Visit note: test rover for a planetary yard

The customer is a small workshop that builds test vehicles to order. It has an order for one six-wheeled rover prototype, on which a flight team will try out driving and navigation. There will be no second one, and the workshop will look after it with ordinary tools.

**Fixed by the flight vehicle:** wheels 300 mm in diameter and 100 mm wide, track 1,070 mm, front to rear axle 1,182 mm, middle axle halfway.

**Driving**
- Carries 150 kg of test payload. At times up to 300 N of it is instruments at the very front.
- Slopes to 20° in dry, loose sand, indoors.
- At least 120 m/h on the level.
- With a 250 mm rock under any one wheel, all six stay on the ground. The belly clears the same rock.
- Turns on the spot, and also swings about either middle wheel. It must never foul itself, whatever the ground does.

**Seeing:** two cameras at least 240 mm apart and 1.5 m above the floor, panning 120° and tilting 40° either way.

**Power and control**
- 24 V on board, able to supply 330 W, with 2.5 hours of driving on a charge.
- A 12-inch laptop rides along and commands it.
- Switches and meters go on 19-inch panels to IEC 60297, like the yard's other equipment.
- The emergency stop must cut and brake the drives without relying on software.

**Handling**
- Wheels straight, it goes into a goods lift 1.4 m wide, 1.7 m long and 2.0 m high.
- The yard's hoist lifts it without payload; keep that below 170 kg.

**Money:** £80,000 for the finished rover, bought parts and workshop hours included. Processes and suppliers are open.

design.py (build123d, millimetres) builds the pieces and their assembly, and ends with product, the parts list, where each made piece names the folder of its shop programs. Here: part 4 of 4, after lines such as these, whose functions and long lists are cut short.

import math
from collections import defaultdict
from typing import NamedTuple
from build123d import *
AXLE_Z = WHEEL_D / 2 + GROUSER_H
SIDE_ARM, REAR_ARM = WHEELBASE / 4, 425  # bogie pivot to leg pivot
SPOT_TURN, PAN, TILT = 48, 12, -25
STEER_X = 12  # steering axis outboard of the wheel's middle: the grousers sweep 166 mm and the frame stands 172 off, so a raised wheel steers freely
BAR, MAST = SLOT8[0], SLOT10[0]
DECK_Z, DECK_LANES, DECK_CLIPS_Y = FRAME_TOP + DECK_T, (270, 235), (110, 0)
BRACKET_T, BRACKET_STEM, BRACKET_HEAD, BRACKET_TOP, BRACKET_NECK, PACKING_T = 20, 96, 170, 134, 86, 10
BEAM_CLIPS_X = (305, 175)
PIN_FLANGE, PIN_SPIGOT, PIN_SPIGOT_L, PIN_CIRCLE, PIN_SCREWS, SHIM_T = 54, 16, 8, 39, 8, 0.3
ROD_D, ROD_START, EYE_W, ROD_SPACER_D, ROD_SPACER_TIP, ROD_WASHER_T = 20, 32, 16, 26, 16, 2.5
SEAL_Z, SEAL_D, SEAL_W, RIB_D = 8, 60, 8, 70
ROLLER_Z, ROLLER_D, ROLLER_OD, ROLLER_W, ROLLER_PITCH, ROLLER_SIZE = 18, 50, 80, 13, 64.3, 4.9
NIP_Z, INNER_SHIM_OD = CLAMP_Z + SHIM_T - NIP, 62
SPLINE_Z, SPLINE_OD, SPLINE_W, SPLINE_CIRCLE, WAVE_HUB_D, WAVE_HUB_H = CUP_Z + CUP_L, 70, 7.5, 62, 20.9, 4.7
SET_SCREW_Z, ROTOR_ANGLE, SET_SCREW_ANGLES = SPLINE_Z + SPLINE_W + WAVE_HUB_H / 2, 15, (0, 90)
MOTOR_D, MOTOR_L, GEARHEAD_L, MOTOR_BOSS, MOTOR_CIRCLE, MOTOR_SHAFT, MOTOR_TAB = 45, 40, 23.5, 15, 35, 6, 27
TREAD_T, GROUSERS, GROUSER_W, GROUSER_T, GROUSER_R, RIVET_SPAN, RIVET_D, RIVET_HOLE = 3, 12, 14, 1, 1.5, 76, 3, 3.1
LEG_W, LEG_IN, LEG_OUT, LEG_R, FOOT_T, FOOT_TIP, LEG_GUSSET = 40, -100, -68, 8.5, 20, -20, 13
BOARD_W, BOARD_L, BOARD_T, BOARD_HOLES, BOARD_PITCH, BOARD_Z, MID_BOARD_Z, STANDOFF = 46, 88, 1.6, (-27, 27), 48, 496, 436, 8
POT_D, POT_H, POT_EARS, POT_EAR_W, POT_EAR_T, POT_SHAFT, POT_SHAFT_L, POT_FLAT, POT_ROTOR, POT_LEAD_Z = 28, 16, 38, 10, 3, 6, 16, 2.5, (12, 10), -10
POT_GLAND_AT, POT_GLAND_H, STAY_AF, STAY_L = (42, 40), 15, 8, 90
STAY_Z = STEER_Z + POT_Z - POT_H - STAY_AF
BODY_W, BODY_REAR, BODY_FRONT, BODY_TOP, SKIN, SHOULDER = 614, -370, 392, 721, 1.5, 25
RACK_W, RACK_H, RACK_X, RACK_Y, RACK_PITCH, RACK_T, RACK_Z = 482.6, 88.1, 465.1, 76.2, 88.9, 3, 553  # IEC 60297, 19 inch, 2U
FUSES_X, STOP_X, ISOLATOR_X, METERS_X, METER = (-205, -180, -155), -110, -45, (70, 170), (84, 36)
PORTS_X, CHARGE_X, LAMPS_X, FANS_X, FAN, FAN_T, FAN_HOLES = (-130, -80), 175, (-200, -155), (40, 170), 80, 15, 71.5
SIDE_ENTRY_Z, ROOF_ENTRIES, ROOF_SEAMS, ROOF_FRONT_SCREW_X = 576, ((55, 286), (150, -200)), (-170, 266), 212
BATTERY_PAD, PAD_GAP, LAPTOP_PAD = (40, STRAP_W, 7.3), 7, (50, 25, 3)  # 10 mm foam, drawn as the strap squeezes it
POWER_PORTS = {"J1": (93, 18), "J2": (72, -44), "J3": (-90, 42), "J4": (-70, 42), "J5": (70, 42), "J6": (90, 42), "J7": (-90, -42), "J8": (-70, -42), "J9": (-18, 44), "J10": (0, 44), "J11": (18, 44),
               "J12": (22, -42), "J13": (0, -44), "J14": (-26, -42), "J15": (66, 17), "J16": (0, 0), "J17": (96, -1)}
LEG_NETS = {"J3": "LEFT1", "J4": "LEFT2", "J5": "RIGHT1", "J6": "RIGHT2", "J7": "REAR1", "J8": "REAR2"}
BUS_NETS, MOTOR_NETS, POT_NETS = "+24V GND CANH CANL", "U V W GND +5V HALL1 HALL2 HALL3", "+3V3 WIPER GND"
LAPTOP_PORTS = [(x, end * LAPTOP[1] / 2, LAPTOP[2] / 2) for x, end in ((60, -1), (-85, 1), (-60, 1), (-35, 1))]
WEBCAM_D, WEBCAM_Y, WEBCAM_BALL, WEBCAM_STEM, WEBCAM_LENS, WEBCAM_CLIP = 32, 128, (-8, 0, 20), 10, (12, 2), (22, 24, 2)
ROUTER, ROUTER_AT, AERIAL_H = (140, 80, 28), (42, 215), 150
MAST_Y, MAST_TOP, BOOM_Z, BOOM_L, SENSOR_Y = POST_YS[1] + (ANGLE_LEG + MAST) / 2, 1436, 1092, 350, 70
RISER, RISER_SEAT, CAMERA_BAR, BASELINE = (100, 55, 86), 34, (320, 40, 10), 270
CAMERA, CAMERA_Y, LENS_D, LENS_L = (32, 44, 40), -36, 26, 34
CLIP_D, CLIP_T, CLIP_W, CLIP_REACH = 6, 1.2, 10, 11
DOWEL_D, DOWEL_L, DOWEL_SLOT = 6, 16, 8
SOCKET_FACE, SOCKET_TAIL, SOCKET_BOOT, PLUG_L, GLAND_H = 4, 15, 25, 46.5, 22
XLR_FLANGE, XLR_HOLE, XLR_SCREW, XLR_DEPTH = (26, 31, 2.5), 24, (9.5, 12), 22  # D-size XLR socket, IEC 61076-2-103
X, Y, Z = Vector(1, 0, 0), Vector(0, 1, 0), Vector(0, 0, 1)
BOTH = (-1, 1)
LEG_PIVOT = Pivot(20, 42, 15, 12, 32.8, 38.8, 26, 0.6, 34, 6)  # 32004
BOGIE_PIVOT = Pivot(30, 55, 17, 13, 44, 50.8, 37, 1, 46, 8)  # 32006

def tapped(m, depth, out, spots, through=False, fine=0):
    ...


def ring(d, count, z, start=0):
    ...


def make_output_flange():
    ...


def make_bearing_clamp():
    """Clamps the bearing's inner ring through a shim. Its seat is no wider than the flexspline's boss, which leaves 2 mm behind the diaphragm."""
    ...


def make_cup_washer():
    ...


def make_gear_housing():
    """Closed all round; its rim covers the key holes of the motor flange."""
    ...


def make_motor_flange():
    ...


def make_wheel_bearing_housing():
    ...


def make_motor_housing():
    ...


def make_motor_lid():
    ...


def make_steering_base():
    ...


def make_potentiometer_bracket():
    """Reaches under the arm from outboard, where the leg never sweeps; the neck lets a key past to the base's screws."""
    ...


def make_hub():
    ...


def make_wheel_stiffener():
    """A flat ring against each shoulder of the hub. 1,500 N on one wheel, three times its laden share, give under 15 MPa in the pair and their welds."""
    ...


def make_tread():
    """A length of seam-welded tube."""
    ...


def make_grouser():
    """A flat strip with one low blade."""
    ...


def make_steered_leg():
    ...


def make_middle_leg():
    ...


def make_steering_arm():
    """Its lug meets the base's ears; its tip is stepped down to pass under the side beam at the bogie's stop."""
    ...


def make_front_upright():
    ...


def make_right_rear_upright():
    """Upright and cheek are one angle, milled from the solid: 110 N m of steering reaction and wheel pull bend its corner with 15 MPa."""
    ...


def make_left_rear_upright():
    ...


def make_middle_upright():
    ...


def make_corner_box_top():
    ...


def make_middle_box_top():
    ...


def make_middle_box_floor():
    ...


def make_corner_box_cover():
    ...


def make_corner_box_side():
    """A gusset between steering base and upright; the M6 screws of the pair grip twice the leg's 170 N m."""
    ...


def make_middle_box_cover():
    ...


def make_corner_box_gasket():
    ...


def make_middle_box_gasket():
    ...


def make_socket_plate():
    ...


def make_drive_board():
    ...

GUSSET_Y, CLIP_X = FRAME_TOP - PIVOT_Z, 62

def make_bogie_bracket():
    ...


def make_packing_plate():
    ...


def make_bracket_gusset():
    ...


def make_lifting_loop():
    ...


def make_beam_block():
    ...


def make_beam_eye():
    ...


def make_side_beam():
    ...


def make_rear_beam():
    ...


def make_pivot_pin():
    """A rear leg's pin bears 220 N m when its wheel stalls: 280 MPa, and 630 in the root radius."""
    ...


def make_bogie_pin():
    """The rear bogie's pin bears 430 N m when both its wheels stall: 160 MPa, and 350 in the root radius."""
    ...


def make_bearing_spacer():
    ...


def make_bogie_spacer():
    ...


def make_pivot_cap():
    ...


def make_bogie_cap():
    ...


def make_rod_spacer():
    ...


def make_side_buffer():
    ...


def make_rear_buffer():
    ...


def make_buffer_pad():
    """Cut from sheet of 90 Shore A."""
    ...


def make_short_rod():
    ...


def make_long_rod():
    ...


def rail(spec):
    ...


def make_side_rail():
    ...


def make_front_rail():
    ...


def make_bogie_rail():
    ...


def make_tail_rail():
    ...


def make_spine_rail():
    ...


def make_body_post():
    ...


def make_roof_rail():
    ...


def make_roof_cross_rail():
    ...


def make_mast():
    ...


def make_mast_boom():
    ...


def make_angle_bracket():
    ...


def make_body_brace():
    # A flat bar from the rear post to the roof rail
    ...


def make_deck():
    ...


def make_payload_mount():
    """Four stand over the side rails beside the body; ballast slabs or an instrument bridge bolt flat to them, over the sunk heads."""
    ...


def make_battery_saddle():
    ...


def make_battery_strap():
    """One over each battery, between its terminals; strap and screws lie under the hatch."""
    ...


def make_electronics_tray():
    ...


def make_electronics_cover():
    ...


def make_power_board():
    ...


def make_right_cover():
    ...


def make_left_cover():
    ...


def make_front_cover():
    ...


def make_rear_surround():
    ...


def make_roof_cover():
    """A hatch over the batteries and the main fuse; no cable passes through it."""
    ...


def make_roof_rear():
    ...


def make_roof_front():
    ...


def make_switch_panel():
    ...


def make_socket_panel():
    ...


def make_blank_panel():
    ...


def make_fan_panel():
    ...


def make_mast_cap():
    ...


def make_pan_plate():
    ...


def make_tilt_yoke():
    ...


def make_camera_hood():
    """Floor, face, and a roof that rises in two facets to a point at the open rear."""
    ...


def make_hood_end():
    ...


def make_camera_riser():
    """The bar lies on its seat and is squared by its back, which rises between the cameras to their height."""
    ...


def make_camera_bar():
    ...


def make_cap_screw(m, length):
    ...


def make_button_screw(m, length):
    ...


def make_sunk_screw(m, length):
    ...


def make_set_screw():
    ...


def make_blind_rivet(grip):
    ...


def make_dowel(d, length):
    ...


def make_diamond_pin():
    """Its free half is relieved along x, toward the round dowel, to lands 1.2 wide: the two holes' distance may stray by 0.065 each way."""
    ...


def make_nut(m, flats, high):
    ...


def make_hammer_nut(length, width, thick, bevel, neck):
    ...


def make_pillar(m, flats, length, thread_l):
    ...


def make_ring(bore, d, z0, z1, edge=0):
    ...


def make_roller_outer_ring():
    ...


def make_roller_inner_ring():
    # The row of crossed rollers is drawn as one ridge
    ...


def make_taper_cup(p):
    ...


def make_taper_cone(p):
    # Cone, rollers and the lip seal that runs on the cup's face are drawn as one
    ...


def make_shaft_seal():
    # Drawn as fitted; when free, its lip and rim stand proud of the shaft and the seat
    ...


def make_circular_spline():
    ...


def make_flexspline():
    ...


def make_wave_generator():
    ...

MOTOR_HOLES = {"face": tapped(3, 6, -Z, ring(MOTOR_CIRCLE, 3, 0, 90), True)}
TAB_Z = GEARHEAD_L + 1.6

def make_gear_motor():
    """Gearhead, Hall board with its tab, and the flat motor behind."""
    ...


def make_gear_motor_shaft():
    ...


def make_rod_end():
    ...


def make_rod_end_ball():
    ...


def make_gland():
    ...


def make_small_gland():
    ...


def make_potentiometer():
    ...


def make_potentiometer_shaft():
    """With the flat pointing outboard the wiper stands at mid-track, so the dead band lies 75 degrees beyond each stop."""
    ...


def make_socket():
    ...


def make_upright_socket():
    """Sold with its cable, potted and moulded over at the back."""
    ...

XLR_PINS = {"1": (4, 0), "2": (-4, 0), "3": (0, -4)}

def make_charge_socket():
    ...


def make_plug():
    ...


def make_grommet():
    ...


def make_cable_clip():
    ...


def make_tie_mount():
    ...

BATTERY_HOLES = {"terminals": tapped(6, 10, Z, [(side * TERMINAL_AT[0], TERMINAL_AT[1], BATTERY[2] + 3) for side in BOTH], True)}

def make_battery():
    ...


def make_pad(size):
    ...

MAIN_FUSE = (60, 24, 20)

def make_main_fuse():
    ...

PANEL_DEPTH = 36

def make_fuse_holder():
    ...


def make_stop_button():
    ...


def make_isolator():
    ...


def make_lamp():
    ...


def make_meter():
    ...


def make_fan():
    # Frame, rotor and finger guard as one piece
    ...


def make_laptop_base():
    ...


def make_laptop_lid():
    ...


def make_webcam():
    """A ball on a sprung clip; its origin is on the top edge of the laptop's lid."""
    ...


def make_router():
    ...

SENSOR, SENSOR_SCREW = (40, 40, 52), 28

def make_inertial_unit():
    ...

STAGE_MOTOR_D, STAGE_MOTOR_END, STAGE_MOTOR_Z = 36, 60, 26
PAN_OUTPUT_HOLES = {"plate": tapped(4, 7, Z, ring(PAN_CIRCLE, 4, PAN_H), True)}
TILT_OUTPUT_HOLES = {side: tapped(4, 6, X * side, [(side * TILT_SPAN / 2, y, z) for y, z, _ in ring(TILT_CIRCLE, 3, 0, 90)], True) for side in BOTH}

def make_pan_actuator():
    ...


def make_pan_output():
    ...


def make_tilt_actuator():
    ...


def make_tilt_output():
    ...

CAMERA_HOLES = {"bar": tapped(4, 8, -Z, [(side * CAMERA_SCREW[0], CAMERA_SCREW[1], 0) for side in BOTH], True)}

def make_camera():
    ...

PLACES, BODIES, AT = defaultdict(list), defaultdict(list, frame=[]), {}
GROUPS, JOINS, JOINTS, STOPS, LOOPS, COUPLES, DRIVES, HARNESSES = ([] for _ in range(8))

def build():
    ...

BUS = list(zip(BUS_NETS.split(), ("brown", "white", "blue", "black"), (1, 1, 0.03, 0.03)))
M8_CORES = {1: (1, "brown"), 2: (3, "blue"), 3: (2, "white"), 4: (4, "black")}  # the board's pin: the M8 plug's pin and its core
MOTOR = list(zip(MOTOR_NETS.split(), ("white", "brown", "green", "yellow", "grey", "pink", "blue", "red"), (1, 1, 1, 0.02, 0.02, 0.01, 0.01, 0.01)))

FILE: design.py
POT = list(zip(POT_NETS.split(), ("brown", "green", "white"), (1, 1, 1)))
BUS_CABLE, WHEEL_CABLE, MAST_CABLE = ("4x0.34 screened robot cable", 6.2), ("8x0.25 robot cable, grey", 6.3), ("4x0.25 screened robot cable", 5.3)
POT_CABLE, MOTOR_AMPS = ("3x0.14 cable, black", 3.8), 0.9


class Loom:
    """One harness. Ends are given in their piece's frame, ties and guide points in the bench's."""

    def __init__(self, name, bench, after):
        self.bench, self.ends, self.holds, self.runs, self.wires, self.cables = bench, {}, {}, [], [], []
        HARNESSES.append({"name": name, "after": after, "ends": self.ends, "holds": self.holds, "runs": self.runs, "wires": self.wires, "cables": self.cables})

    def end(self, key, copy, by, at, out, row=None, **more):
        self.ends[key] = {"on": copy, "by": by, "at": AT[copy].point(at), "out": AT[copy].way(out), **({"row": AT[copy].way(row)} if row else {}), **more}
        return key

    def port(self, board, ref, key=None, **more):
        self.ends[key or ref] = {"board": board, "ref": ref, "keyed": "numbered sleeve", **more}
        return key or ref

    def plug(self, key, socket, plug, poles):
        return self.end(key, socket, f"M12 {poles}", (0, 0, SOCKET_FACE + PLUG_L), Z, drawn=plug, fitted_in_place=True, keyed="numbered sleeve")

    def tail(self, socket, poles):
        cups = {str(k + 1): AT[socket].point(p) for k, p in enumerate(ring(5.5, poles, -SOCKET_TAIL, 45))}
        return self.end("socket", socket, "solder", (0, 0, -SOCKET_TAIL), -Z, pins=cups)

    def hold(self, **words):
        key = f"hold {len(self.holds) + 1}"
        self.holds[key] = words
        return key

    def clip(self, copy, at=(0, 0, CLIP_D / 2 + CLIP_T), along=Y):
        return self.hold(by=copy, at=AT[copy].point(at), along=AT[copy].way(along))

    def tie(self, copy, at, along):
        return self.hold(tie=copy, at=self.bench.point(at), along=self.bench.way(along))

    def fork(self, at, along):
        return self.hold(at=self.bench.point(at), along=self.bench.way(along))

    def run(self, *via, **more):
        self.runs.append({"via": [self.bench.point(v) if isinstance(v, (tuple, Vector)) else v for v in via], **more})

    def wire(self, net, a, b, size, amps):
        self.wires.append([net, a, b, size, round(amps, 3)])

    def singles(self, a, b, cores, size, amps):
        for pin, (net, colour, share) in enumerate(cores, 1):
            self.wire(net, f"{a}.{pin}", f"{b}.{pin}", f"{size} {colour}", amps * share)

    def cable(self, a, b, kind, cores, amps):
        rows = [[net, str(pin), str(pin), colour, round(amps * share, 3)] for pin, (net, colour, share) in enumerate(cores, 1)]
        self.cables.append({"kind": kind[0], "d": kind[1], "from": a, "to": b, "cores": rows})

    def m8_cable(self, unit, port, rail, amps):
        rows = [[net, str(M8_CORES[pin][0]), str(pin), M8_CORES[pin][1], round(amps * share, 3)] for pin, (net, _, share) in enumerate(bus_on(rail), 1)]
        self.cables.append({"kind": MAST_CABLE[0], "d": MAST_CABLE[1], "from": unit, "to": port, "cores": rows})

    def usb(self, a, b):
        self.cables.append({"kind": "USB cable, high flex, black", "d": 4, "from": a, "to": b, "amps": 0.4})


def bus_on(rail):
    return [(rail, *BUS[0][1:]), *BUS[1:]]


def motor_lead(loom, motor):
    return loom.end("motor", motor, "lead", (0, -MOTOR_TAB, TAB_Z), Z, X, pitch=1.5)


def wire_leg(unit):
    h, steered, last = unit.hand, bool(unit.row), unit.plugs[-1]
    shin_x, shin_y = (LEG_IN + LEG_OUT) / 2, -h * (LEG_W / 2 + 3.3)

    def turned(*p):
        return (unit.swivel * Pos(p)).position

    loom = Loom(unit.title + " wheel cable", unit, last)
    way = [motor_lead(loom, unit.hub.motor), 34, loom.clip(unit.gland, (0, 0, GLAND_H / 2), Z), 150, turned(-113, -5 * h, 146), turned(-104, -21 * h, 191),
           loom.tie(unit.bar, turned(shin_x, shin_y, 241), Z), 60, loom.tie(unit.bar, turned(shin_x, shin_y, 301), Z)]
    if steered:  # the slack for steering hangs outboard, where the leg never sweeps
        beside = -h * (STAY_AF / 2 + 3.3)
        way += [130, turned(-66, -26 * h, STAY_Z - 4), loom.tie(unit.stay, turned(STEER_X, beside, STAY_Z), turned(1, 0, 0) - turned(0, 0, 0)),
                360, turned(67, beside, 346), (86, -48 * h, 376), (44, -68 * h, 446), loom.clip(unit.clips[0]),
                290, (30, -64 * h, 656), (20, -18 * h, 714), (10, 26 * h, 666)]
    else:
        way += [113, (-70, -48 * h, 351), loom.clip(unit.clips[0]), 85, loom.clip(unit.clips[1]), 400, (-52, -68 * h, 636), (-32, -20 * h, 701), (-16, 30 * h, 636)]
    loom.run(*way, loom.plug("plug", unit.wheel_socket, unit.plugs[0], 8))
    loom.cable("motor", "plug", WHEEL_CABLE, MOTOR, MOTOR_AMPS)

    loom = Loom(unit.title + " jumper", unit, last)
    arch = [215, (-45, 9 * h, 724), (6, -20 * h, 681)] if steered else [270, (-48, 12 * h, 720), (-2, -20 * h, 656)]
    loom.run(loom.plug("upright", unit.bus_socket, unit.plugs[2], 4), *arch, loom.plug("box", unit.box_socket, unit.plugs[1], 4))
    loom.cable("upright", "box", BUS_CABLE, BUS, MOTOR_AMPS * (1 + steered))

    first, wheel_board = unit.boards[::h][0], unit.boards[::h][-1]
    loom = Loom(unit.title + " wheel tail", unit, unit.bus_socket)
    loom.run(loom.tail(unit.wheel_socket, 8), 80 if steered else 65, loom.port(wheel_board, "J3"))
    loom.singles("socket", "J3", MOTOR, "AWG26", MOTOR_AMPS)
    loom = Loom(unit.title + " bus tail", unit, unit.bus_socket)
    loom.run(loom.tail(unit.box_socket, 4), 70 if steered else 47 - 8 * h, loom.port(first, "J1"), cover="twisted")
    loom.singles("socket", "J1", BUS, "AWG22", MOTOR_AMPS * (1 + steered))
    if not steered:
        return
    loom = Loom(unit.title + " board link", unit, unit.bus_socket)
    loom.run(loom.port(first, "J2"), 78 - 17 * h, (-22, 0, 536), loom.port(wheel_board, "J1"), cover="twisted")
    loom.singles("J2", "J1", BUS, "AWG22", MOTOR_AMPS)
    loom = Loom(unit.title + " steering motor", unit, unit.bus_socket)
    loom.run(motor_lead(loom, unit.steering.motor), 86 - 10 * h, (2, -22 - 8 * h, 520), loom.port(first, "J3"))
    loom.singles("motor", "J3", MOTOR, "AWG26", MOTOR_AMPS)
    loom, way = Loom(unit.title + " potentiometer", unit, unit.stay), Vector(POT_GLAND_AT).normalized()
    loom.run(loom.end("sensor", unit.pot, "lead", way * POT_D / 2 + Z * POT_LEAD_Z, way), 80, loom.clip(unit.steering.gland, (0, 0, POT_GLAND_H / 2), Z),
             203 + 8 * h, (50, 39, 491), (10, 28 - 12 * h, 524), loom.port(first, "J4", fitted_in_place=True))
    loom.cable("sensor", "J4", POT_CABLE, POT, 0.01)


def wire_bogie(rover, side, bogie):
    """A bus cable from each upright along the beam, over the bracket and on to the body."""
    for end, unit, clip in zip(BOTH, bogie.legs, bogie.clips):
        loom, arm = Loom(unit.title + " bus", bogie, rover.last), SIDE_ARM if side else REAR_ARM
        way = [loom.end("socket", unit.bus_socket, "mould", (0, 0, -SOCKET_BOOT), -Z), 59, loom.clip(unit.relief), 192 if side else 184, (end * (arm - 5), 45, 54)]
        if side:
            way += [loom.clip(bogie.beam_clips[end * BEAM_CLIPS_X[1]]), 260, (end * 110, 48, 62), (end * 70, 100, 78), (end * CLIP_X, 141, 40)]
        else:
            way += [loom.clip(bogie.beam_clips[end * BEAM_CLIPS_X[0]]), 130, loom.clip(bogie.beam_clips[end * BEAM_CLIPS_X[1]]), 880,
                    (end * 110, 0, 75), (end * 105, -160, 72), (end * 45, -235, 80), (end * -10, -150, 90), (end * 40, 0, 95), (end * CLIP_X, 125, 62)]
        loom.run(*way, held := loom.clip(clip))
        loom.bench = rover
        if side:
            y, lane, ref = SIDE_ARM + side * end * CLIP_X, DECK_LANES[unit.row], (("J3", "J4") if side < 0 else ("J6", "J5"))[unit.row]
            port_x, (first, second) = POWER_PORTS[ref][0], (loom.clip(rover.clips[side * lane, y]) for y in DECK_CLIPS_Y)
            drop = [(side * 272, y - 15, 496), (side * 258, 275, 406)] if unit.row else [(side * 270, y - 8, 516), (side * lane, 195, 406)]
            loom.run(held, (365, 455)[unit.row], (side * BODY_W / 2, y, SIDE_ENTRY_Z), *drop, first, 110, second, (315, 290)[unit.row],
                     (side * (lane - 45), -65 + 15 * unit.row, 396), (port_x + side * 15, -85, 436), (port_x, -120, 436), loom.port("Power board-1", ref, "body", fitted_in_place=True))
        else:
            ref = ("J7", "J8")[end > 0]
            loom.run(held, (160, 210)[end > 0], ((PORTS_X[end > 0] + end * CLIP_X) / 2, -478, 586), loom.plug("body", rover.ports[end > 0], rover.plugs[end > 0], 4))
        loom.cable("socket", "body", BUS_CABLE, bus_on(LEG_NETS[ref]), MOTOR_AMPS * (1 + abs(unit.row)))


def wire_body(rover):
    board, inner, top = "Power board-1", (0, 0, -PANEL_DEPTH), RACK_Z + RACK_PITCH
    minus, plus = BATTERY_HOLES["terminals"].spots
    fuse_ends = [(side * MAIN_FUSE[0] / 2, 0, MAIN_FUSE[2] / 2) for side in BOTH]

    def loom_of(name):
        return Loom(name, rover, "@switch panel")

    def tags(key, copy, by="spade 2.8", pitch=6):
        return loom.end(key, copy, by, inner, -Z, X, pitch=pitch)

    def pair(key, ref, pins, nets, size, amps):
        for k, (pin, net) in enumerate(zip(pins, nets.split())):
            loom.wire(net, f"{key}.{k + 1}", f"{ref}.{pin}", f"{size} {'black' if net == 'GND' else 'red'}", amps)

    loom = loom_of("battery link")
    loom.run(loom.end("plus", "Battery-1", "ring M6", plus, -Y, Z), 90, (0, -35, 550), loom.end("minus", "Battery-2", "ring M6", minus, -Y, Z))
    loom.wire("+12V", "plus.1", "minus.1", "2.5 mm2 blue", 11)
    loom = loom_of("fuse lead")
    loom.run(loom.end("plus", "Battery-2", "ring M6", plus, -Y, Z), 205, (145, -50, 586), (163, -45, 671), loom.end("fuse", "Main fuse-1", "spade 6.3", fuse_ends[1], X))
    loom.wire("UNFUSED", "plus.1", "fuse.1", "2.5 mm2 red", 11)
    loom = loom_of("battery")
    loom.run(loom.end("fuse", "Main fuse-1", "spade 6.3", fuse_ends[0], -X), 475, (170, -215, 656), (168, -275, 496), (115, -275, 451), (105, -200, 448), loom.port(board, "J1"))
    loom.run(loom.end("minus", "Battery-1", "ring M6", minus, -Y, Z), 385, (-120, -75, 526), (35, -85, 454), (75, -130, 448), "J1")
    loom.wire("FUSED", "fuse.1", "J1.2", "2.5 mm2 red", 11)
    loom.wire("GND", "minus.1", "J1.1", "2.5 mm2 black", 11)
    loom = loom_of("isolator")
    loom.run(tags("isolator", "Isolator switch-1", "spade 6.3", 10), 375, (10, -295, 556), (90, -275, 446), (93, -215, 436), loom.port(board, "J17"))
    pair("isolator", "J17", (2, 1), "FUSED BATTERY", "2.5 mm2", 11)

    loom = loom_of("bogie fuses")
    loom.run(loom.port(board, "J2"), 350, (60, -265, 436), (-60, -280, 506), fork := loom.fork((FUSES_X[1], -285, top - 60), Z), cover="spiral")
    for k, rail in enumerate(("LEFT", "REAR", "RIGHT"), 1):
        loom.run(fork, 90, tags(f"fuse {k}", f"Fuse holder-{k}", "spade 4.8", 7))
        loom.wire("DRIVE", f"fuse {k}.1", f"J2.{k}", "2.5 mm2 red", 3.6)
        loom.wire(rail, f"fuse {k}.2", f"J2.{k + 3}", "1.5 mm2 orange", 3.6)
    loom = loom_of("stop and meters")
    loom.run(loom.port(board, "J13"), 250, (0, -265, 421), (10, -310, 486), fork := loom.fork((30, -305, top - 50), Z), cover="spiral")
    for k, (key, copy, nets) in enumerate((("stop", "Emergency stop button-1", "AUX STOP"), ("battery meter", "Panel meter-1", "AUX GND"), ("drive meter", "Panel meter-2", "LIVE GND"))):
        loom.run(fork, (175, 80, 175)[k], tags(key, copy))
        pair(key, "J13", (2 * k + 1, 2 * k + 2), nets, "AWG22", 0.03)
    loom = loom_of("lamps and fans")
    loom.run(loom.port(board, "J14"), 80, (-26, -245, 416), fork := loom.fork((-26, -285, 416), Y), cover="spiral")
    for k, nets, to_lamp, to_fan in ((1, "AUX GND", 210, 130), (2, "LIVE GND", 160, 245)):
        loom.run(fork, to_lamp, tags(f"lamp {k}", f"Green lamp-{k}"))
        pair(f"lamp {k}", "J14", (2 * k - 1, 2 * k), nets, "AWG22", 0.02)
        loom.run(fork, to_fan, loom.end(f"fan {k}", f"Fan-{k}", "lead", (0, 0, 0), -Z))
        pair(f"fan {k}", "J14", (2 * k + 3, 2 * k + 4), "AUX GND", "AWG24", 0.07)
    for socket, ref in zip(rover.ports, ("J7", "J8")):
        loom = loom_of(f"rear bus tail {ref}")
        loom.run(loom.tail(socket, 4), 230, (POWER_PORTS[ref][0], -265, 441), loom.port(board, ref), cover="twisted")
        loom.singles("socket", ref, bus_on(LEG_NETS[ref]), "AWG22", 2 * MOTOR_AMPS)
    loom = loom_of("charger")
    cups = {pin: AT["Charge socket-1"].point(*XLR_PINS[pin], -XLR_DEPTH) for pin in "12"}
    loom.run(loom.end("socket", "Charge socket-1", "solder", (0, 0, -XLR_DEPTH), -Z, pins=cups), 325, (115, -285, 426), (80, -200, 428), loom.port(board, "J15"), cover="twisted")
    pair("socket", "J15", (1, 2), "CHARGER GND", "0.75 mm2", 4)


def wire_mast(rover):
    board, (front, rear) = "Power board-1", [(*spot, BODY_TOP) for spot in ROOF_ENTRIES]

    def laptop(k):
        return loom.end(f"laptop {k}", "Laptop base-1", "USB-A", LAPTOP_PORTS[k], Y * math.copysign(1, LAPTOP_PORTS[k][1]), X, keyed="any port serves")

    loom = Loom("laptop", rover, rover.last)
    loom.run(laptop(0), 630, (100, -222, 761), rear, (145, -260, 556), (65, -280, 454), (15, -215, 452), loom.port(board, "J16"))
    loom.usb("laptop 0", "J16")
    loom = Loom("webcam", rover, "Webcam-1")
    loom.run(loom.end("webcam", "Webcam-1", "lead", Vector(WEBCAM_BALL) - X * WEBCAM_D / 2, -X), 215, (5, 125, 795), (-42, 182, 765), laptop(3))
    loom.usb("webcam", "laptop 3")
    loom = Loom("router", rover, rover.last)
    loom.run(loom.end("router", "Radio router-1", "barrel", (ROUTER[0] / 2, 0, ROUTER[2] / 2), X), 885, (162, 170, 726), (160, -150, 728), rear, (150, -275, 536), (40, -275, 421), loom.port(board, "J12"), cover="sleeve")
    loom.singles("router", "J12", [("AUX", "red", 1), ("GND", "black", 1)], "AWG22", 0.25)

    loom, beside, behind = Loom("mast", rover, rover.last), MAST / 2 + 6.5, MAST_Y - MAST / 2 - 6
    neck = loom.tie("Mast-1", (0, behind, MAST_TOP - 110), Z)
    top, boom, waist, foot = (loom.tie("Mast-1", (beside, MAST_Y, z), Z) for z in (1206, 1126, 976, 826))
    strap, fork = loom.hold(tie="Tie mount-1", at=AT["Tie mount-1"].point(0, 0, 11.5), along=[0, 1, 0]), loom.fork((0, -70, 441), Y)
    loom.run(neck, 141, (beside - 5, behind + 3, 1266), top, 80, boom, 150, waist, 150, foot, 555, front, (20, 262, 646), (-150, 225, 666), strap, 460, (-188, 0, 666), (-120, -42, 606), (-50, -48, 526), (-15, -35, 461), fork, cover="sleeve")
    bar = AT["Camera bar-1"]
    for k, side in enumerate(BOTH, 1):
        tie = loom.hold(tie="Camera bar-1", at=bar.point(side * 100, -CAMERA_BAR[1] - 2.1, CAMERA_BAR[2] / 2), along=bar.way(X))
        loom.run(loom.end(f"camera {k}", f"Camera-{k}", "micro USB", (0, -CAMERA[1] / 2, CAMERA[2] / 2), -Y, X, keyed="numbered sleeve"),
                 205, bar.point(side * 160, -104, 22), bar.point(side * 182, -72, 10), bar.point(side * 150, -44, 5), tie,
                 620, bar.point(side * 45, -85, 0), (35 + side * 20, 215, 1536), (15 + side * 10, 290, 1406), neck)
        loom.run(foot, 315 - 15 * k, (beside + 4, 345, 776), (-10, 300, 754), (LAPTOP_PORTS[k][0], 230, 734), laptop(k))
        loom.usb(f"camera {k}", f"laptop {k}")
    loom.run(loom.end("pan", "Pan actuator-1", "M8 4", (STAGE_MOTOR_END, 0, STAGE_MOTOR_Z), X, keyed="numbered sleeve"), 245, (125, 355, 1436), (50, 335, 1386), neck)
    loom.run(loom.end("tilt", "Tilt actuator-1", "M8 4", (0, -STAGE_MOTOR_END, STAGE_MOTOR_Z), -Y, keyed="numbered sleeve"), 600, (-10, 165, 1556), (-40, 170, 1466), (-20, 290, 1416), neck)
    loom.run(loom.end("sensor", "Inertial unit-1", "M8 4", (0, SENSOR[1] / 2, SENSOR[2] / 2), Y, keyed="numbered sleeve"), 122,
             loom.tie("Mast boom-1", (0, 230, BOOM_Z + MAST / 2 + 3), Y), 190, (24, 325, 1166), boom)
    for key, ref, rail, amps in (("pan", "J9", "LIVE", 0.4), ("tilt", "J10", "LIVE", 0.4), ("sensor", "J11", "AUX", 0.05)):
        loom.run(fork, 95, loom.port(board, ref))
        loom.m8_cable(key, ref, rail, amps)


def wire(rover, bogies):
    for side, bogie in bogies.items():
        wire_bogie(rover, side, bogie)
        for unit in bogie.legs:
            wire_leg(unit)
    wire_body(rover)
    wire_mast(rover)


# ---------------------------------------------------------------- Parts list

def made(material, finish, *names):
    return {name: {"folder": name.lower().replace(" ", "_"), "material": material, "finish": finish} for name in names}


def bought(what, material, finish, grams, *threads):
    return {"bought": what, "material": material, "finish": finish, "grams": grams} | ({"threads": list(threads)} if threads else {})


def thread(male, d, pitch, z0, z1):
    return {"male": male, "d": d, "pitch": pitch, "from": [0, 0, z0], "to": [0, 0, z1]}


def threads(table):
    return [{"male": False, "d": h.d, "pitch": h.pitch, "from": list(Vector(p)), "to": list(Vector(p) - h.out * h.depth)} for h in table.values() for p in h.spots]


SILVER, GOLD = "aluminium", "#d99a1c anodised aluminium"
REDUCER = "strain wave gear set, cup type, size 20, 100:1, 40 N m, hub bored 6 mm, boss drilled for eight M5 screws"
GEAR_MOTOR = "brushless gear motor 45 mm flat, 24 V 30 W, 18:1 spur gearhead, 250 rpm, 0.7 N m, Hall encoder"
CROSSED_ROLLER = "crossed roller bearing 50 x 80 x 13, split outer ring, 20.9 kN"
TAPER_ROLLER = "taper roller bearing 32004 with lip seal, 20 x 42 x 15, greased, 27 kN static"
BOGIE_ROLLER = "taper roller bearing 32006 with lip seal, 30 x 55 x 17, greased, 44 kN static"
SEALED_POT = "sealed conductive plastic potentiometer 28 mm, 10k, 340 degrees, 6 mm flatted shaft, moulded cable, IP67"
ROD_END, COMPUTER = "spherical rod end M12 male, ISO 12240-4 series K", "laptop computer 12 inch"
PAN_STAGE, TILT_STAGE = (f"{kind} actuator, stepper with worm gearbox, encoder and CAN driver, 24 V, 3 N m" for kind in ("pan", "tilt"))
SOCKET_THREADS = thread(True, 16, 1.5, -SOCKET_TAIL, 0), thread(False, 12, 1, -5, SOCKET_FACE)
PIECES = {
    **made("aluminium 6063-T6", SILVER, "Side rail", "Front rail", "Bogie rail", "Tail rail", "Spine rail", "Body post", "Roof rail", "Roof cross rail", "Mast", "Mast boom", "Angle bracket"),
    **made("aluminium 6061-T6", SILVER, "Deck", "Body brace", "Bogie bracket", "Packing plate", "Bracket gusset", "Side beam", "Rear beam", "Bearing spacer", "Pivot cap", "Short rod", "Long rod",
           "Front upright", "Middle upright", "Right rear upright", "Left rear upright", "Steering base", "Steering arm", "Steered leg", "Middle leg", "Corner box top",
           "Middle box top", "Middle box floor", "Socket plate", "Gear housing", "Motor flange", "Wheel bearing housing", "Motor housing", "Motor lid", "Hub", "Mast cap", "Pan plate", "Camera bar",
           "Beam block", "Beam eye", "Bogie spacer", "Bogie cap", "Side buffer", "Rear buffer", "Corner box side", "Payload mount"),
    **made("aluminium 6061-T6", "#1c1c20 anodised aluminium", "Camera riser"),
    **made("aluminium 7075-T6", SILVER, "Output flange", "Bearing clamp"),
    **made("aluminium 5052-H32", SILVER, "Corner box cover", "Middle box cover", "Tread", "Wheel stiffener", "Potentiometer bracket", "Battery saddle", "Battery strap", "Electronics tray", "Electronics cover",
           "Switch panel", "Socket panel", "Fan panel", "Blank panel"),
    **made("aluminium 5052-H32", GOLD, "Right cover", "Left cover", "Roof cover", "Roof front", "Roof rear", "Front cover", "Rear surround", "Camera hood", "Hood end"),
    **made("aluminium 5052-H32", "black anodised aluminium", "Tilt yoke"),
    **made("alloy steel 42CrMo4", "zinc steel", "Pivot pin", "Bogie pin"),
    **made("stainless steel 303", "stainless steel", "Rod spacer"),
    **made("stainless steel 304", "stainless steel", "Grouser", "Lifting loop", "Cup washer"),
    **made("rubber NBR", "black rubber", "Buffer pad"),
    **made("foam", "black rubber", "Corner box gasket", "Middle box gasket"),
    **made("FR4", "green", "Drive board", "Power board"),
    "Gear motor": bought(GEAR_MOTOR, "steel", "grey steel", 290, *threads(MOTOR_HOLES)),
    "Gear motor shaft": bought(GEAR_MOTOR, "steel", "bright steel", 5.5),
    "Circular spline": bought(REDUCER, "cast iron", "grey steel", 130),
    "Flexspline": bought(REDUCER, "alloy steel", "bright steel", 56),
    "Wave generator": bought(REDUCER, "bearing steel", "bright steel", 84, *threads({k: tapped(3, (WAVE_HUB_D - MOTOR_SHAFT) / 2, way, [way * WAVE_HUB_D / 2 + Z * (SET_SCREW_Z - SPLINE_Z)]) for k, way in enumerate((X, Y))})),
    "Output bearing outer ring": bought(CROSSED_ROLLER, "bearing steel", "ground steel", 157),
    "Output bearing inner ring": bought(CROSSED_ROLLER, "bearing steel", "ground steel", 113),
    "Shaft seal": bought("rotary shaft seal 60 x 80 x 8, type A, nbr", "rubber", "black rubber", 39),
    "Inner shim": bought("shim ring 50 x 62 x 0.3, picked from a set in steps of 0.02", "spring steel", "bright steel", 2.5),
    "Outer shim": bought("shim ring 70 x 80 x 0.3, picked from a set in steps of 0.02", "spring steel", "bright steel", 2.7),
    "Potentiometer": bought(SEALED_POT, "pbt", "black plastic", 22),
    "Potentiometer shaft": bought(SEALED_POT, "stainless steel", "stainless steel", 10),
    "Small gland": bought("brass cable gland M8 x 1.25, cable 3 to 5 mm, IP68", "brass, nickel plated", "nickel", 9, thread(True, 8, 1.25, -6, 0)),
    "Cable stay": bought(f"hexagon pillar M5 x {STAY_L}, male-female, steel", "mild steel", "zinc steel", 39, thread(True, 5, 0.8, -8, 0), thread(False, 5, 0.8, STAY_L, STAY_L - 8)),
    "Pivot bearing outer ring": bought(TAPER_ROLLER, "bearing steel", "ground steel", 35),
    "Pivot bearing inner ring": bought(TAPER_ROLLER, "bearing steel", "ground steel", 63),
    "Bogie bearing outer ring": bought(BOGIE_ROLLER, "bearing steel", "ground steel", 60),
    "Bogie bearing inner ring": bought(BOGIE_ROLLER, "bearing steel", "ground steel", 115),
    "Pivot shim": bought("shim ring 10 x 16 x 0.3, DIN 988, picked from a set", "spring steel", "bright steel", 0.3),
    "Rod end": bought(ROD_END, "zinc steel", "zinc steel", 59, thread(True, 12, 1.75, -54, -21)),
    "Rod end ball": bought(ROD_END, "bearing steel", "chrome", 26),
    "Locknut": {"bought": "ISO4035 M12"},
    "Loop pin": {"bought": "ISO2338 4x20"},
    "Dowel": bought(f"hardened dowel pin {DOWEL_D} m6 x {DOWEL_L}, steel, ISO 8734", "bearing steel", "ground steel", 3.5),
    "Diamond pin": bought(f"hardened diamond locating pin {DOWEL_D} m6 x {DOWEL_L}, steel", "bearing steel", "ground steel", 2.8),
    "Rod washer": {"bought": "ISO7089 M12"},
    "Fan nut": {"bought": "ISO10511 M4"},
    "Battery pad": bought("self-adhesive EPDM foam pad 40 x 30 x 10", "foam", "black rubber", 2),
    "Laptop pad": bought("self-adhesive hook-and-loop pad 50 x 25, both halves", "pa66", "black plastic", 2),
    "Sunk screw M4x10": {"bought": "ISO10642 M4x10 A2", "finish": "stainless steel"},  # bright, and flush with the hub's face
    "Set screw": {"bought": "ISO4026 M3x6"},
    "Wheel rivet": bought("blind rivet 3 x 8, stainless, ISO 15983", "stainless steel", "stainless steel", 0.6) | {"set": True},
    "Hammer nut": bought("hammer nut for profile 30, slot 8, M6, steel", "mild steel", "zinc steel", 3.2, thread(False, 6, 1, 1.6, -4.2)),
    "Mast nut": bought("hammer nut for profile 45, slot 10, M6, steel", "mild steel", "zinc steel", 8, thread(False, 6, 1, 2.5, -6)),
    "Standoff": bought("brass board pillar M3 x 8, male-female", "brass", "nickel", 1.8, thread(True, 3, 0.5, -6, 0), thread(False, 3, 0.5, STANDOFF, 2)),
    "Gland": {"bought": "GLAND M12"},
    "Grommet": bought("open rubber grommet, hole 20, bore 15, for 1.5 mm sheet", "rubber", "black rubber", 2) | {"flexible": True},
    "Cable clip": bought("nylon P-clip 6 mm, 10 wide, M4, black", "pa6", "black plastic", 0.7),
    "Tie mount": bought("self-adhesive cable tie mount 28 x 28", "pa66", "white plastic", 2),
    "Bus socket": bought("M12 panel socket, A-coded, 4 poles, shielded, M16 mount, 4 A", "brass, nickel plated", "nickel", 21, *SOCKET_THREADS),
    "Upright socket": bought("M12 panel socket with moulded screened cable, A-coded, 4 poles, M16 mount, 4 A, IP67", "brass, nickel plated", "nickel", 24, *SOCKET_THREADS),
    "Charge socket": bought("XLR panel socket, female, 3 poles, D size, 16 A", "zinc", "black paint", 28),
    "Wheel socket": bought("M12 panel socket, A-coded, 8 poles, M16 mount, 2 A", "brass, nickel plated", "nickel", 21, *SOCKET_THREADS),
    "Bus plug": bought("M12 field-wired plug, A-coded, 4 poles, shielded, 4 A", "pa66", "black plastic", 23, thread(True, 12, 1, -8.5, 0)),
    "Wheel plug": bought("M12 field-wired plug, A-coded, 8 poles, 2 A", "pa66", "black plastic", 23, thread(True, 12, 1, -8.5, 0)),
    "Battery": bought("sealed lead-acid battery 12 V 38 Ah", "abs", "black plastic", 13200, *threads(BATTERY_HOLES)),
    "Main fuse": bought("fuse holder with 15 A blade fuse, 32 V, on a foam tape pad", "pa66", "black plastic", 30),
    "Fuse holder": bought("panel fuse holder 5 x 20 with 5 A fuse", "pbt", "black plastic", 8, thread(True, 12, 1.5, -12, 0)),
    "Emergency stop button": bought("emergency stop button 16 mm, 30 mm head, twist release, 1 NC", "pa6", "red plastic", 16, thread(True, 16, 1.5, -12, 0)),
    "Isolator switch": bought("rotary battery isolator switch 22 mm, 32 V 50 A", "pa6", "black plastic", 60, thread(True, 22, 1.5, -12, 0)),
    "Green lamp": bought("signal lamp 22 mm, LED, 24 V AC/DC, green", "pc", "#20e040 plastic", 20, thread(True, 22, 1.5, -12, 0)),
    **{f"Panel nut M{d}": bought(f"panel nut M{d} x 1.5", "brass, nickel plated", "nickel", grams, thread(False, d, 1.5, 0, 3)) for d, grams in ((12, 2), (16, 3), (22, 6))},
    "Panel meter": bought("digital panel voltmeter, two-wire, 8 to 50 V", "abs", "black plastic", 45),
    "Fan": bought("fan 80 x 15, 24 V 1.5 W, with green lamps and finger guard", "pc", "#20c838 plastic", 70),
    "Laptop base": bought(COMPUTER, "abs", "dark grey plastic", 1200),
    "Laptop lid": bought(COMPUTER, "abs", "light grey plastic", 500),
    "Webcam": bought("USB ball webcam with spring clip and lead, 5 V 1 W", "abs", "white plastic", 30),
    "Radio router": bought("wireless router with three aerials, 9 to 30 V, 6 W", "abs", "black plastic", 320),
    "Inertial unit": bought("inertial measurement unit with CAN, 9 to 36 V, 1 W", "aluminium", SILVER, 140),
    "Pan actuator": bought(PAN_STAGE, "aluminium", "black paint", 560),
    "Pan output": bought(PAN_STAGE, "aluminium", "black paint", 60, *threads(PAN_OUTPUT_HOLES)),
    "Tilt actuator": bought(TILT_STAGE, "aluminium", "black paint", 600),
    "Tilt output": bought(TILT_STAGE, "aluminium", "black paint", 80, *threads(TILT_OUTPUT_HOLES)),
    "Camera": bought("USB navigation camera with 6 mm lens, 5 V 2 W", "aluminium", "black paint", 150, *threads(CAMERA_HOLES)),
}
SCREW_STANDARDS = {"Cap": "ISO4762", "Button": "ISO7380", "Sunk": "ISO10642"}


def copies(name, shape):
    return [place * shape for place in PLACES[name]]


def show(legs):
    def steer(share):
        return {unit.title + " steering": (share - 1) * unit.angle for unit in legs if unit.row}

    run = 600
    return [{"move": {"pan": 70, "tilt": 25}, "seconds": 0.8},
            {"move": {"pan": -85, **steer(0)}, "seconds": 1.2},
            {"move": {"pan": -PAN, "tilt": 0, "roll": run, **{unit.title + " wheel": unit.side * round(math.degrees(run / AXLE_Z), 1) for unit in legs if unit.row}}, "seconds": 2},
            {"move": {"tilt": -15, **steer(1)}, "seconds": 1.2},
            {"move": {"pan": 0, "tilt": 30}, "seconds": 0.8}]


if __name__ == "__main__":
    rover, legs = build()
    assembly = Compound(children=[
        *copies("Gear motor", make_gear_motor()),  # Gear motor
        *copies("Gear motor shaft", make_gear_motor_shaft()),  # Gear motor shaft
        *copies("Motor flange", make_motor_flange()),  # Motor flange
        *copies("Wave generator", make_wave_generator()),  # Wave generator
        *copies("Set screw, nylon patch", make_set_screw()),  # Set screw, nylon patch
        *copies("Wheel bearing housing", make_wheel_bearing_housing()),  # Wheel bearing housing
        *copies("Shaft seal", make_shaft_seal()),  # Shaft seal
        *copies("Output bearing outer ring", make_roller_outer_ring()),  # Output bearing outer ring
        *copies("Output bearing inner ring", make_roller_inner_ring()),  # Output bearing inner ring
        *copies("Output flange", make_output_flange()),  # Output flange
        *copies("Inner shim", make_ring(ROLLER_D + 0.1, INNER_SHIM_OD, 0, SHIM_T)),  # Inner shim
        *copies("Outer shim", make_ring(RIB_D, ROLLER_OD - 0.2, 0, SHIM_T)),  # Outer shim
        *copies("Bearing clamp", make_bearing_clamp()),  # Bearing clamp
        *copies("Gear housing", make_gear_housing()),  # Gear housing
        *copies("Flexspline", make_flexspline()),  # Flexspline
        *copies("Cup washer", make_cup_washer()),  # Cup washer
        *copies("Circular spline", make_circular_spline()),  # Circular spline
        *copies("Motor housing", make_motor_housing()),  # Motor housing
        *copies("Dowel", make_dowel(DOWEL_D, DOWEL_L)),  # Dowel
        *copies("Diamond pin", make_diamond_pin()),  # Diamond pin
        *copies("Motor lid", make_motor_lid()),  # Motor lid
        *copies("Gland", make_gland()),  # Gland
        *copies("Steered leg", make_steered_leg()),  # Steered leg
        *copies("Front upright", make_front_upright()),  # Front upright
        *copies("Standoff", make_pillar(3, 5.5, STANDOFF, 6)),  # Standoff
        *copies("Drive board", make_drive_board()),  # Drive board
        *copies("Steering arm", make_steering_arm()),  # Steering arm
        *copies("Cable clip", make_cable_clip()),  # Cable clip
        *copies("Steering base", make_steering_base()),  # Steering base
        *copies("Small gland", make_small_gland()),  # Small gland
        *copies("Potentiometer bracket", make_potentiometer_bracket()),  # Potentiometer bracket
        *copies("Potentiometer", make_potentiometer()),  # Potentiometer
        *copies("Potentiometer shaft", make_potentiometer_shaft()),  # Potentiometer shaft
        *copies("Cable stay", make_pillar(5, STAY_AF, STAY_L, 8)),  # Cable stay
        *copies("Pivot pin", make_pivot_pin()),  # Pivot pin
        *copies("Corner box top", make_corner_box_top()),  # Corner box top
        *copies("Wheel socket", make_socket()),  # Wheel socket
        *copies("Bus socket", make_socket()),  # Bus socket
        *copies("Upright socket", make_upright_socket()),  # Upright socket
        *copies("Socket plate", make_socket_plate()),  # Socket plate
        *copies("Corner box cover", make_corner_box_cover()),  # Corner box cover
        *copies("Corner box gasket", make_corner_box_gasket()),  # Corner box gasket
        *copies("Corner box side", make_corner_box_side()),  # Corner box side
        *copies("Wheel plug", make_plug()),  # Wheel plug
        *copies("Bus plug", make_plug()),  # Bus plug
        *copies("Tread", make_tread()),  # Tread
        *copies("Hub", make_hub()),  # Hub
        *copies("Wheel rivet", make_blind_rivet(TREAD_T + GROUSER_T)),  # Wheel rivet
        *copies("Wheel stiffener", make_wheel_stiffener()),  # Wheel stiffener
        *copies("Grouser", make_grouser()),  # Grouser
        *copies("Middle leg", make_middle_leg()),  # Middle leg
        *copies("Middle upright", make_middle_upright()),  # Middle upright
        *copies("Middle box top", make_middle_box_top()),  # Middle box top
        *copies("Middle box floor", make_middle_box_floor()),  # Middle box floor
        *copies("Middle box cover", make_middle_box_cover()),  # Middle box cover
        *copies("Middle box gasket", make_middle_box_gasket()),  # Middle box gasket
        *copies("Left rear upright", make_left_rear_upright()),  # Left rear upright
        *copies("Right rear upright", make_right_rear_upright()),  # Right rear upright
        *copies("Spine rail", make_spine_rail()),  # Spine rail
        *copies("Hammer nut", make_hammer_nut(16, 7.8, 4.2, 1.8, 1.6)),  # Hammer nut
        *copies("Bogie rail", make_bogie_rail()),  # Bogie rail
        *copies("Side rail", make_side_rail()),  # Side rail
        *copies("Front rail", make_front_rail()),  # Front rail
        *copies("Angle bracket", make_angle_bracket()),  # Angle bracket
        *copies("Tail rail", make_tail_rail()),  # Tail rail
        *copies("Bogie bracket", make_bogie_bracket()),  # Bogie bracket
        *copies("Packing plate", make_packing_plate()),  # Packing plate
        *copies("Deck", make_deck()),  # Deck
        *copies("Battery saddle", make_battery_saddle()),  # Battery saddle
        *copies("Battery", make_battery()),  # Battery
        *copies("Battery strap", make_battery_strap()),  # Battery strap
        *copies("Battery pad", make_pad(BATTERY_PAD)),  # Battery pad
        *copies("Main fuse", make_main_fuse()),  # Main fuse
        *copies("Tie mount", make_tie_mount()),  # Tie mount
        *copies("Electronics tray", make_electronics_tray()),  # Electronics tray
        *copies("Power board", make_power_board()),  # Power board
        *copies("Body post", make_body_post()),  # Body post
        *copies("Roof cross rail", make_roof_cross_rail()),  # Roof cross rail
        *copies("Roof rail", make_roof_rail()),  # Roof rail
        *copies("Body brace", make_body_brace()),  # Body brace
        *copies("Fan panel", make_fan_panel()),  # Fan panel
        *copies("Green lamp", make_lamp()),  # Green lamp
        *copies("Panel nut M22", make_nut(22, 27, 3)),  # Panel nut M22
        *copies("Fan", make_fan()),  # Fan
        *copies("Fan nut", make_nut(4, 7, 5)),  # Fan nut
        *copies("Socket panel", make_socket_panel()),  # Socket panel
        *copies("Charge socket", make_charge_socket()),  # Charge socket
        *copies("Blank panel", make_blank_panel()),  # Blank panel
        *copies("Panel nut M16", make_nut(16, 19, 3)),  # Panel nut M16

        *copies("Switch panel", make_switch_panel()),  # Switch panel
        *copies("Fuse holder", make_fuse_holder()),  # Fuse holder
        *copies("Panel nut M12", make_nut(12, 15, 3)),  # Panel nut M12
        *copies("Emergency stop button", make_stop_button()),  # Emergency stop button
        *copies("Isolator switch", make_isolator()),  # Isolator switch
        *copies("Panel meter", make_meter()),  # Panel meter
        *copies("Bracket gusset", make_bracket_gusset()),  # Bracket gusset
        *copies("Lifting loop", make_lifting_loop()),  # Lifting loop
        *copies("Loop pin", make_dowel(4, BRACKET_T)),  # Loop pin
        *copies("Side buffer", make_side_buffer()),  # Side buffer
        *copies("Buffer pad", make_buffer_pad()),  # Buffer pad
        *copies("Bogie pin", make_bogie_pin()),  # Bogie pin
        *copies("Beam block", make_beam_block()),  # Beam block
        *copies("Beam eye", make_beam_eye()),  # Beam eye
        *copies("Bogie spacer", make_bogie_spacer()),  # Bogie spacer
        *copies("Bogie cap", make_bogie_cap()),  # Bogie cap
        *copies("Side beam", make_side_beam()),  # Side beam
        *copies("Bearing spacer", make_bearing_spacer()),  # Bearing spacer
        *copies("Pivot bearing outer ring", make_taper_cup(LEG_PIVOT)),  # Pivot bearing outer ring
        *copies("Pivot bearing inner ring", make_taper_cone(LEG_PIVOT)),  # Pivot bearing inner ring
        *copies("Bogie bearing outer ring", make_taper_cup(BOGIE_PIVOT)),  # Bogie bearing outer ring
        *copies("Bogie bearing inner ring", make_taper_cone(BOGIE_PIVOT)),  # Bogie bearing inner ring
        *copies("Pivot shim", make_ring(10, 16, 0, SHIM_T)),  # Pivot shim
        *copies("Pivot cap", make_pivot_cap()),  # Pivot cap
        *copies("Short rod", make_short_rod()),  # Short rod
        *copies("Rod end", make_rod_end()),  # Rod end
        *copies("Rod end ball", make_rod_end_ball()),  # Rod end ball
        *copies("Locknut", make_nut(12, 18, 6)),  # Locknut
        *copies("Rod spacer", make_rod_spacer()),  # Rod spacer
        *copies("Rod washer", make_ring(13, 24, 0, ROD_WASHER_T)),  # Rod washer
        *copies("Rear buffer", make_rear_buffer()),  # Rear buffer
        *copies("Rear beam", make_rear_beam()),  # Rear beam
        *copies("Long rod", make_long_rod()),  # Long rod
        *copies("Front cover", make_front_cover()),  # Front cover
        *copies("Left cover", make_left_cover()),  # Left cover
        *copies("Right cover", make_right_cover()),  # Right cover
        *copies("Rear surround", make_rear_surround()),  # Rear surround
        *copies("Grommet", make_grommet()),  # Grommet
        *copies("Payload mount", make_payload_mount()),  # Payload mount
        *copies("Electronics cover", make_electronics_cover()),  # Electronics cover
        *copies("Roof front", make_roof_front()),  # Roof front
        *copies("Roof rear", make_roof_rear()),  # Roof rear
        *copies("Roof cover", make_roof_cover()),  # Roof cover
        *copies("Radio router", make_router()),  # Radio router
        *copies("Laptop pad", make_pad(LAPTOP_PAD)),  # Laptop pad
        *copies("Laptop base", make_laptop_base()),  # Laptop base
        *copies("Laptop lid", make_laptop_lid()),  # Laptop lid
        *copies("Webcam", make_webcam()),  # Webcam
        *copies("Mast", make_mast()),  # Mast
        *copies("Mast nut", make_hammer_nut(19.5, 9.8, 6, 2.5, 2.5)),  # Mast nut
        *copies("Mast boom", make_mast_boom()),  # Mast boom
        *copies("Inertial unit", make_inertial_unit()),  # Inertial unit
        *copies("Mast cap", make_mast_cap()),  # Mast cap
        *copies("Pan actuator", make_pan_actuator()),  # Pan actuator
        *copies("Pan output", make_pan_output()),  # Pan output
        *copies("Pan plate", make_pan_plate()),  # Pan plate
        *copies("Tilt actuator", make_tilt_actuator()),  # Tilt actuator
        *copies("Tilt output", make_tilt_output()),  # Tilt output
        *copies("Tilt yoke", make_tilt_yoke()),  # Tilt yoke
        *copies("Camera hood", make_camera_hood()),  # Camera hood
        *copies("Hood end", make_hood_end()),  # Hood end
        *copies("Camera riser", make_camera_riser()),  # Camera riser
        *copies("Camera bar", make_camera_bar()),  # Camera bar
        *copies("Camera", make_camera()),  # Camera
        *copies("Button screw M3x6, nylon patch", make_button_screw(3, 6)),  # Button screw M3x6, nylon patch
        *copies("Button screw M3x8, nylon patch", make_button_screw(3, 8)),  # Button screw M3x8, nylon patch
        *copies("Button screw M4x8, nylon patch", make_button_screw(4, 8)),  # Button screw M4x8, nylon patch
        *copies("Button screw M4x10, nylon patch", make_button_screw(4, 10)),  # Button screw M4x10, nylon patch
        *copies("Button screw M4x12, nylon patch", make_button_screw(4, 12)),  # Button screw M4x12, nylon patch
        *copies("Button screw M4x25, nylon patch", make_button_screw(4, 25)),  # Button screw M4x25, nylon patch
        *copies("Button screw M6x8, nylon patch", make_button_screw(6, 8)),  # Button screw M6x8, nylon patch
        *copies("Button screw M6x10, nylon patch", make_button_screw(6, 10)),  # Button screw M6x10, nylon patch
        *copies("Button screw M6x12, nylon patch", make_button_screw(6, 12)),  # Button screw M6x12, nylon patch
        *copies("Button screw M6x16, nylon patch", make_button_screw(6, 16)),  # Button screw M6x16, nylon patch
        *copies("Button screw M6x20, nylon patch", make_button_screw(6, 20)),  # Button screw M6x20, nylon patch
        *copies("Button screw M6x25, nylon patch", make_button_screw(6, 25)),  # Button screw M6x25, nylon patch
        *copies("Button screw M8x35, nylon patch", make_button_screw(8, 35)),  # Button screw M8x35, nylon patch
        *copies("Cap screw M3x25", make_cap_screw(3, 25)),  # Cap screw M3x25
        *copies("Cap screw M4x16", make_cap_screw(4, 16)),  # Cap screw M4x16
        *copies("Cap screw M4x20", make_cap_screw(4, 20)),  # Cap screw M4x20
        *copies("Cap screw M4x25", make_cap_screw(4, 25)),  # Cap screw M4x25
        *copies("Cap screw M4x45", make_cap_screw(4, 45)),  # Cap screw M4x45
        *copies("Cap screw M5x20", make_cap_screw(5, 20)),  # Cap screw M5x20
        *copies("Cap screw M6x20", make_cap_screw(6, 20)),  # Cap screw M6x20
        *copies("Cap screw M6x25", make_cap_screw(6, 25)),  # Cap screw M6x25
        *copies("Cap screw M6x30", make_cap_screw(6, 30)),  # Cap screw M6x30
        *copies("Cap screw M6x50", make_cap_screw(6, 50)),  # Cap screw M6x50
        *copies("Cap screw M8x25, nylon patch", make_cap_screw(8, 25)),  # Cap screw M8x25, nylon patch
        *copies("Cap screw M8x40", make_cap_screw(8, 40)),  # Cap screw M8x40
        *copies("Cap screw M8x60", make_cap_screw(8, 60)),  # Cap screw M8x60
        *copies("Cap screw M8x70", make_cap_screw(8, 70)),  # Cap screw M8x70
        *copies("Cap screw M12x30, nylon patch", make_cap_screw(12, 30)),  # Cap screw M12x30, nylon patch
        *copies("Cap screw M12x50", make_cap_screw(12, 50)),  # Cap screw M12x50
        *copies("Cap screw M12x55, nylon patch", make_cap_screw(12, 55)),  # Cap screw M12x55, nylon patch
        *copies("Sunk screw M3x8, nylon patch", make_sunk_screw(3, 8)),  # Sunk screw M3x8, nylon patch
        *copies("Sunk screw M4x10, nylon patch", make_sunk_screw(4, 10)),  # Sunk screw M4x10, nylon patch
        *copies("Sunk screw M4x12, nylon patch", make_sunk_screw(4, 12)),  # Sunk screw M4x12, nylon patch
        *copies("Sunk screw M5x16, nylon patch", make_sunk_screw(5, 16)),  # Sunk screw M5x16, nylon patch
        *copies("Sunk screw M6x20, nylon patch", make_sunk_screw(6, 20)),  # Sunk screw M6x20, nylon patch
        *copies("Sunk screw M8x20, nylon patch", make_sunk_screw(8, 20)),  # Sunk screw M8x20, nylon patch
        *copies("Sunk screw M12x30, nylon patch", make_sunk_screw(12, 30)),  # Sunk screw M12x30, nylon patch
    ])
    product = {
        "name": "Six-wheeled Mars rover prototype",
        "yearly": 1,
        "pieces": {name: PIECES.get(name.split(",")[0]) or {"bought": f"{SCREW_STANDARDS[name.split()[0]]} {name.split()[2].rstrip(',')}"} for name in PLACES},
        "bodies": BODIES,
        "joins": JOINS,
        "joints": JOINTS,
        "stops": STOPS,
        "loops": LOOPS,
        "couples": COUPLES,
        "drives": DRIVES,
        "rolls": {"along": [0, 1, 0], "wheels": [[unit.title + " wheel", unit.tyre.tread, *unit.tyre.grousers] for unit in legs if not unit.row]},
        "order": GROUPS + rover.steps,
        "harnesses": HARNESSES,
        "show": show(legs),
        # 150 kg of payload, to about 304 kg laden, on slopes to 20 degrees. The side pivots are the front tipping line: bare, it tips at 31 degrees nose-down.
        # No more than 300 N may lie in the front bay, and on slopes over 12 degrees as much again goes on the rear mounts: it then tips at 24 degrees, without at 18. The front rail is no step.
        "carries": [{"on": [f"Payload mount-{k + 1}" for k in range(len(PLACES["Payload mount"]))], "newtons": 1500}],
        "spec": {"grams": 154000, "volts": 24, "watts": 330, "run_hours": 2.5,
                 "loads": [{"on": "Front rail-1", "newtons": 300, "way": [0, 0, -1]}]},
    }
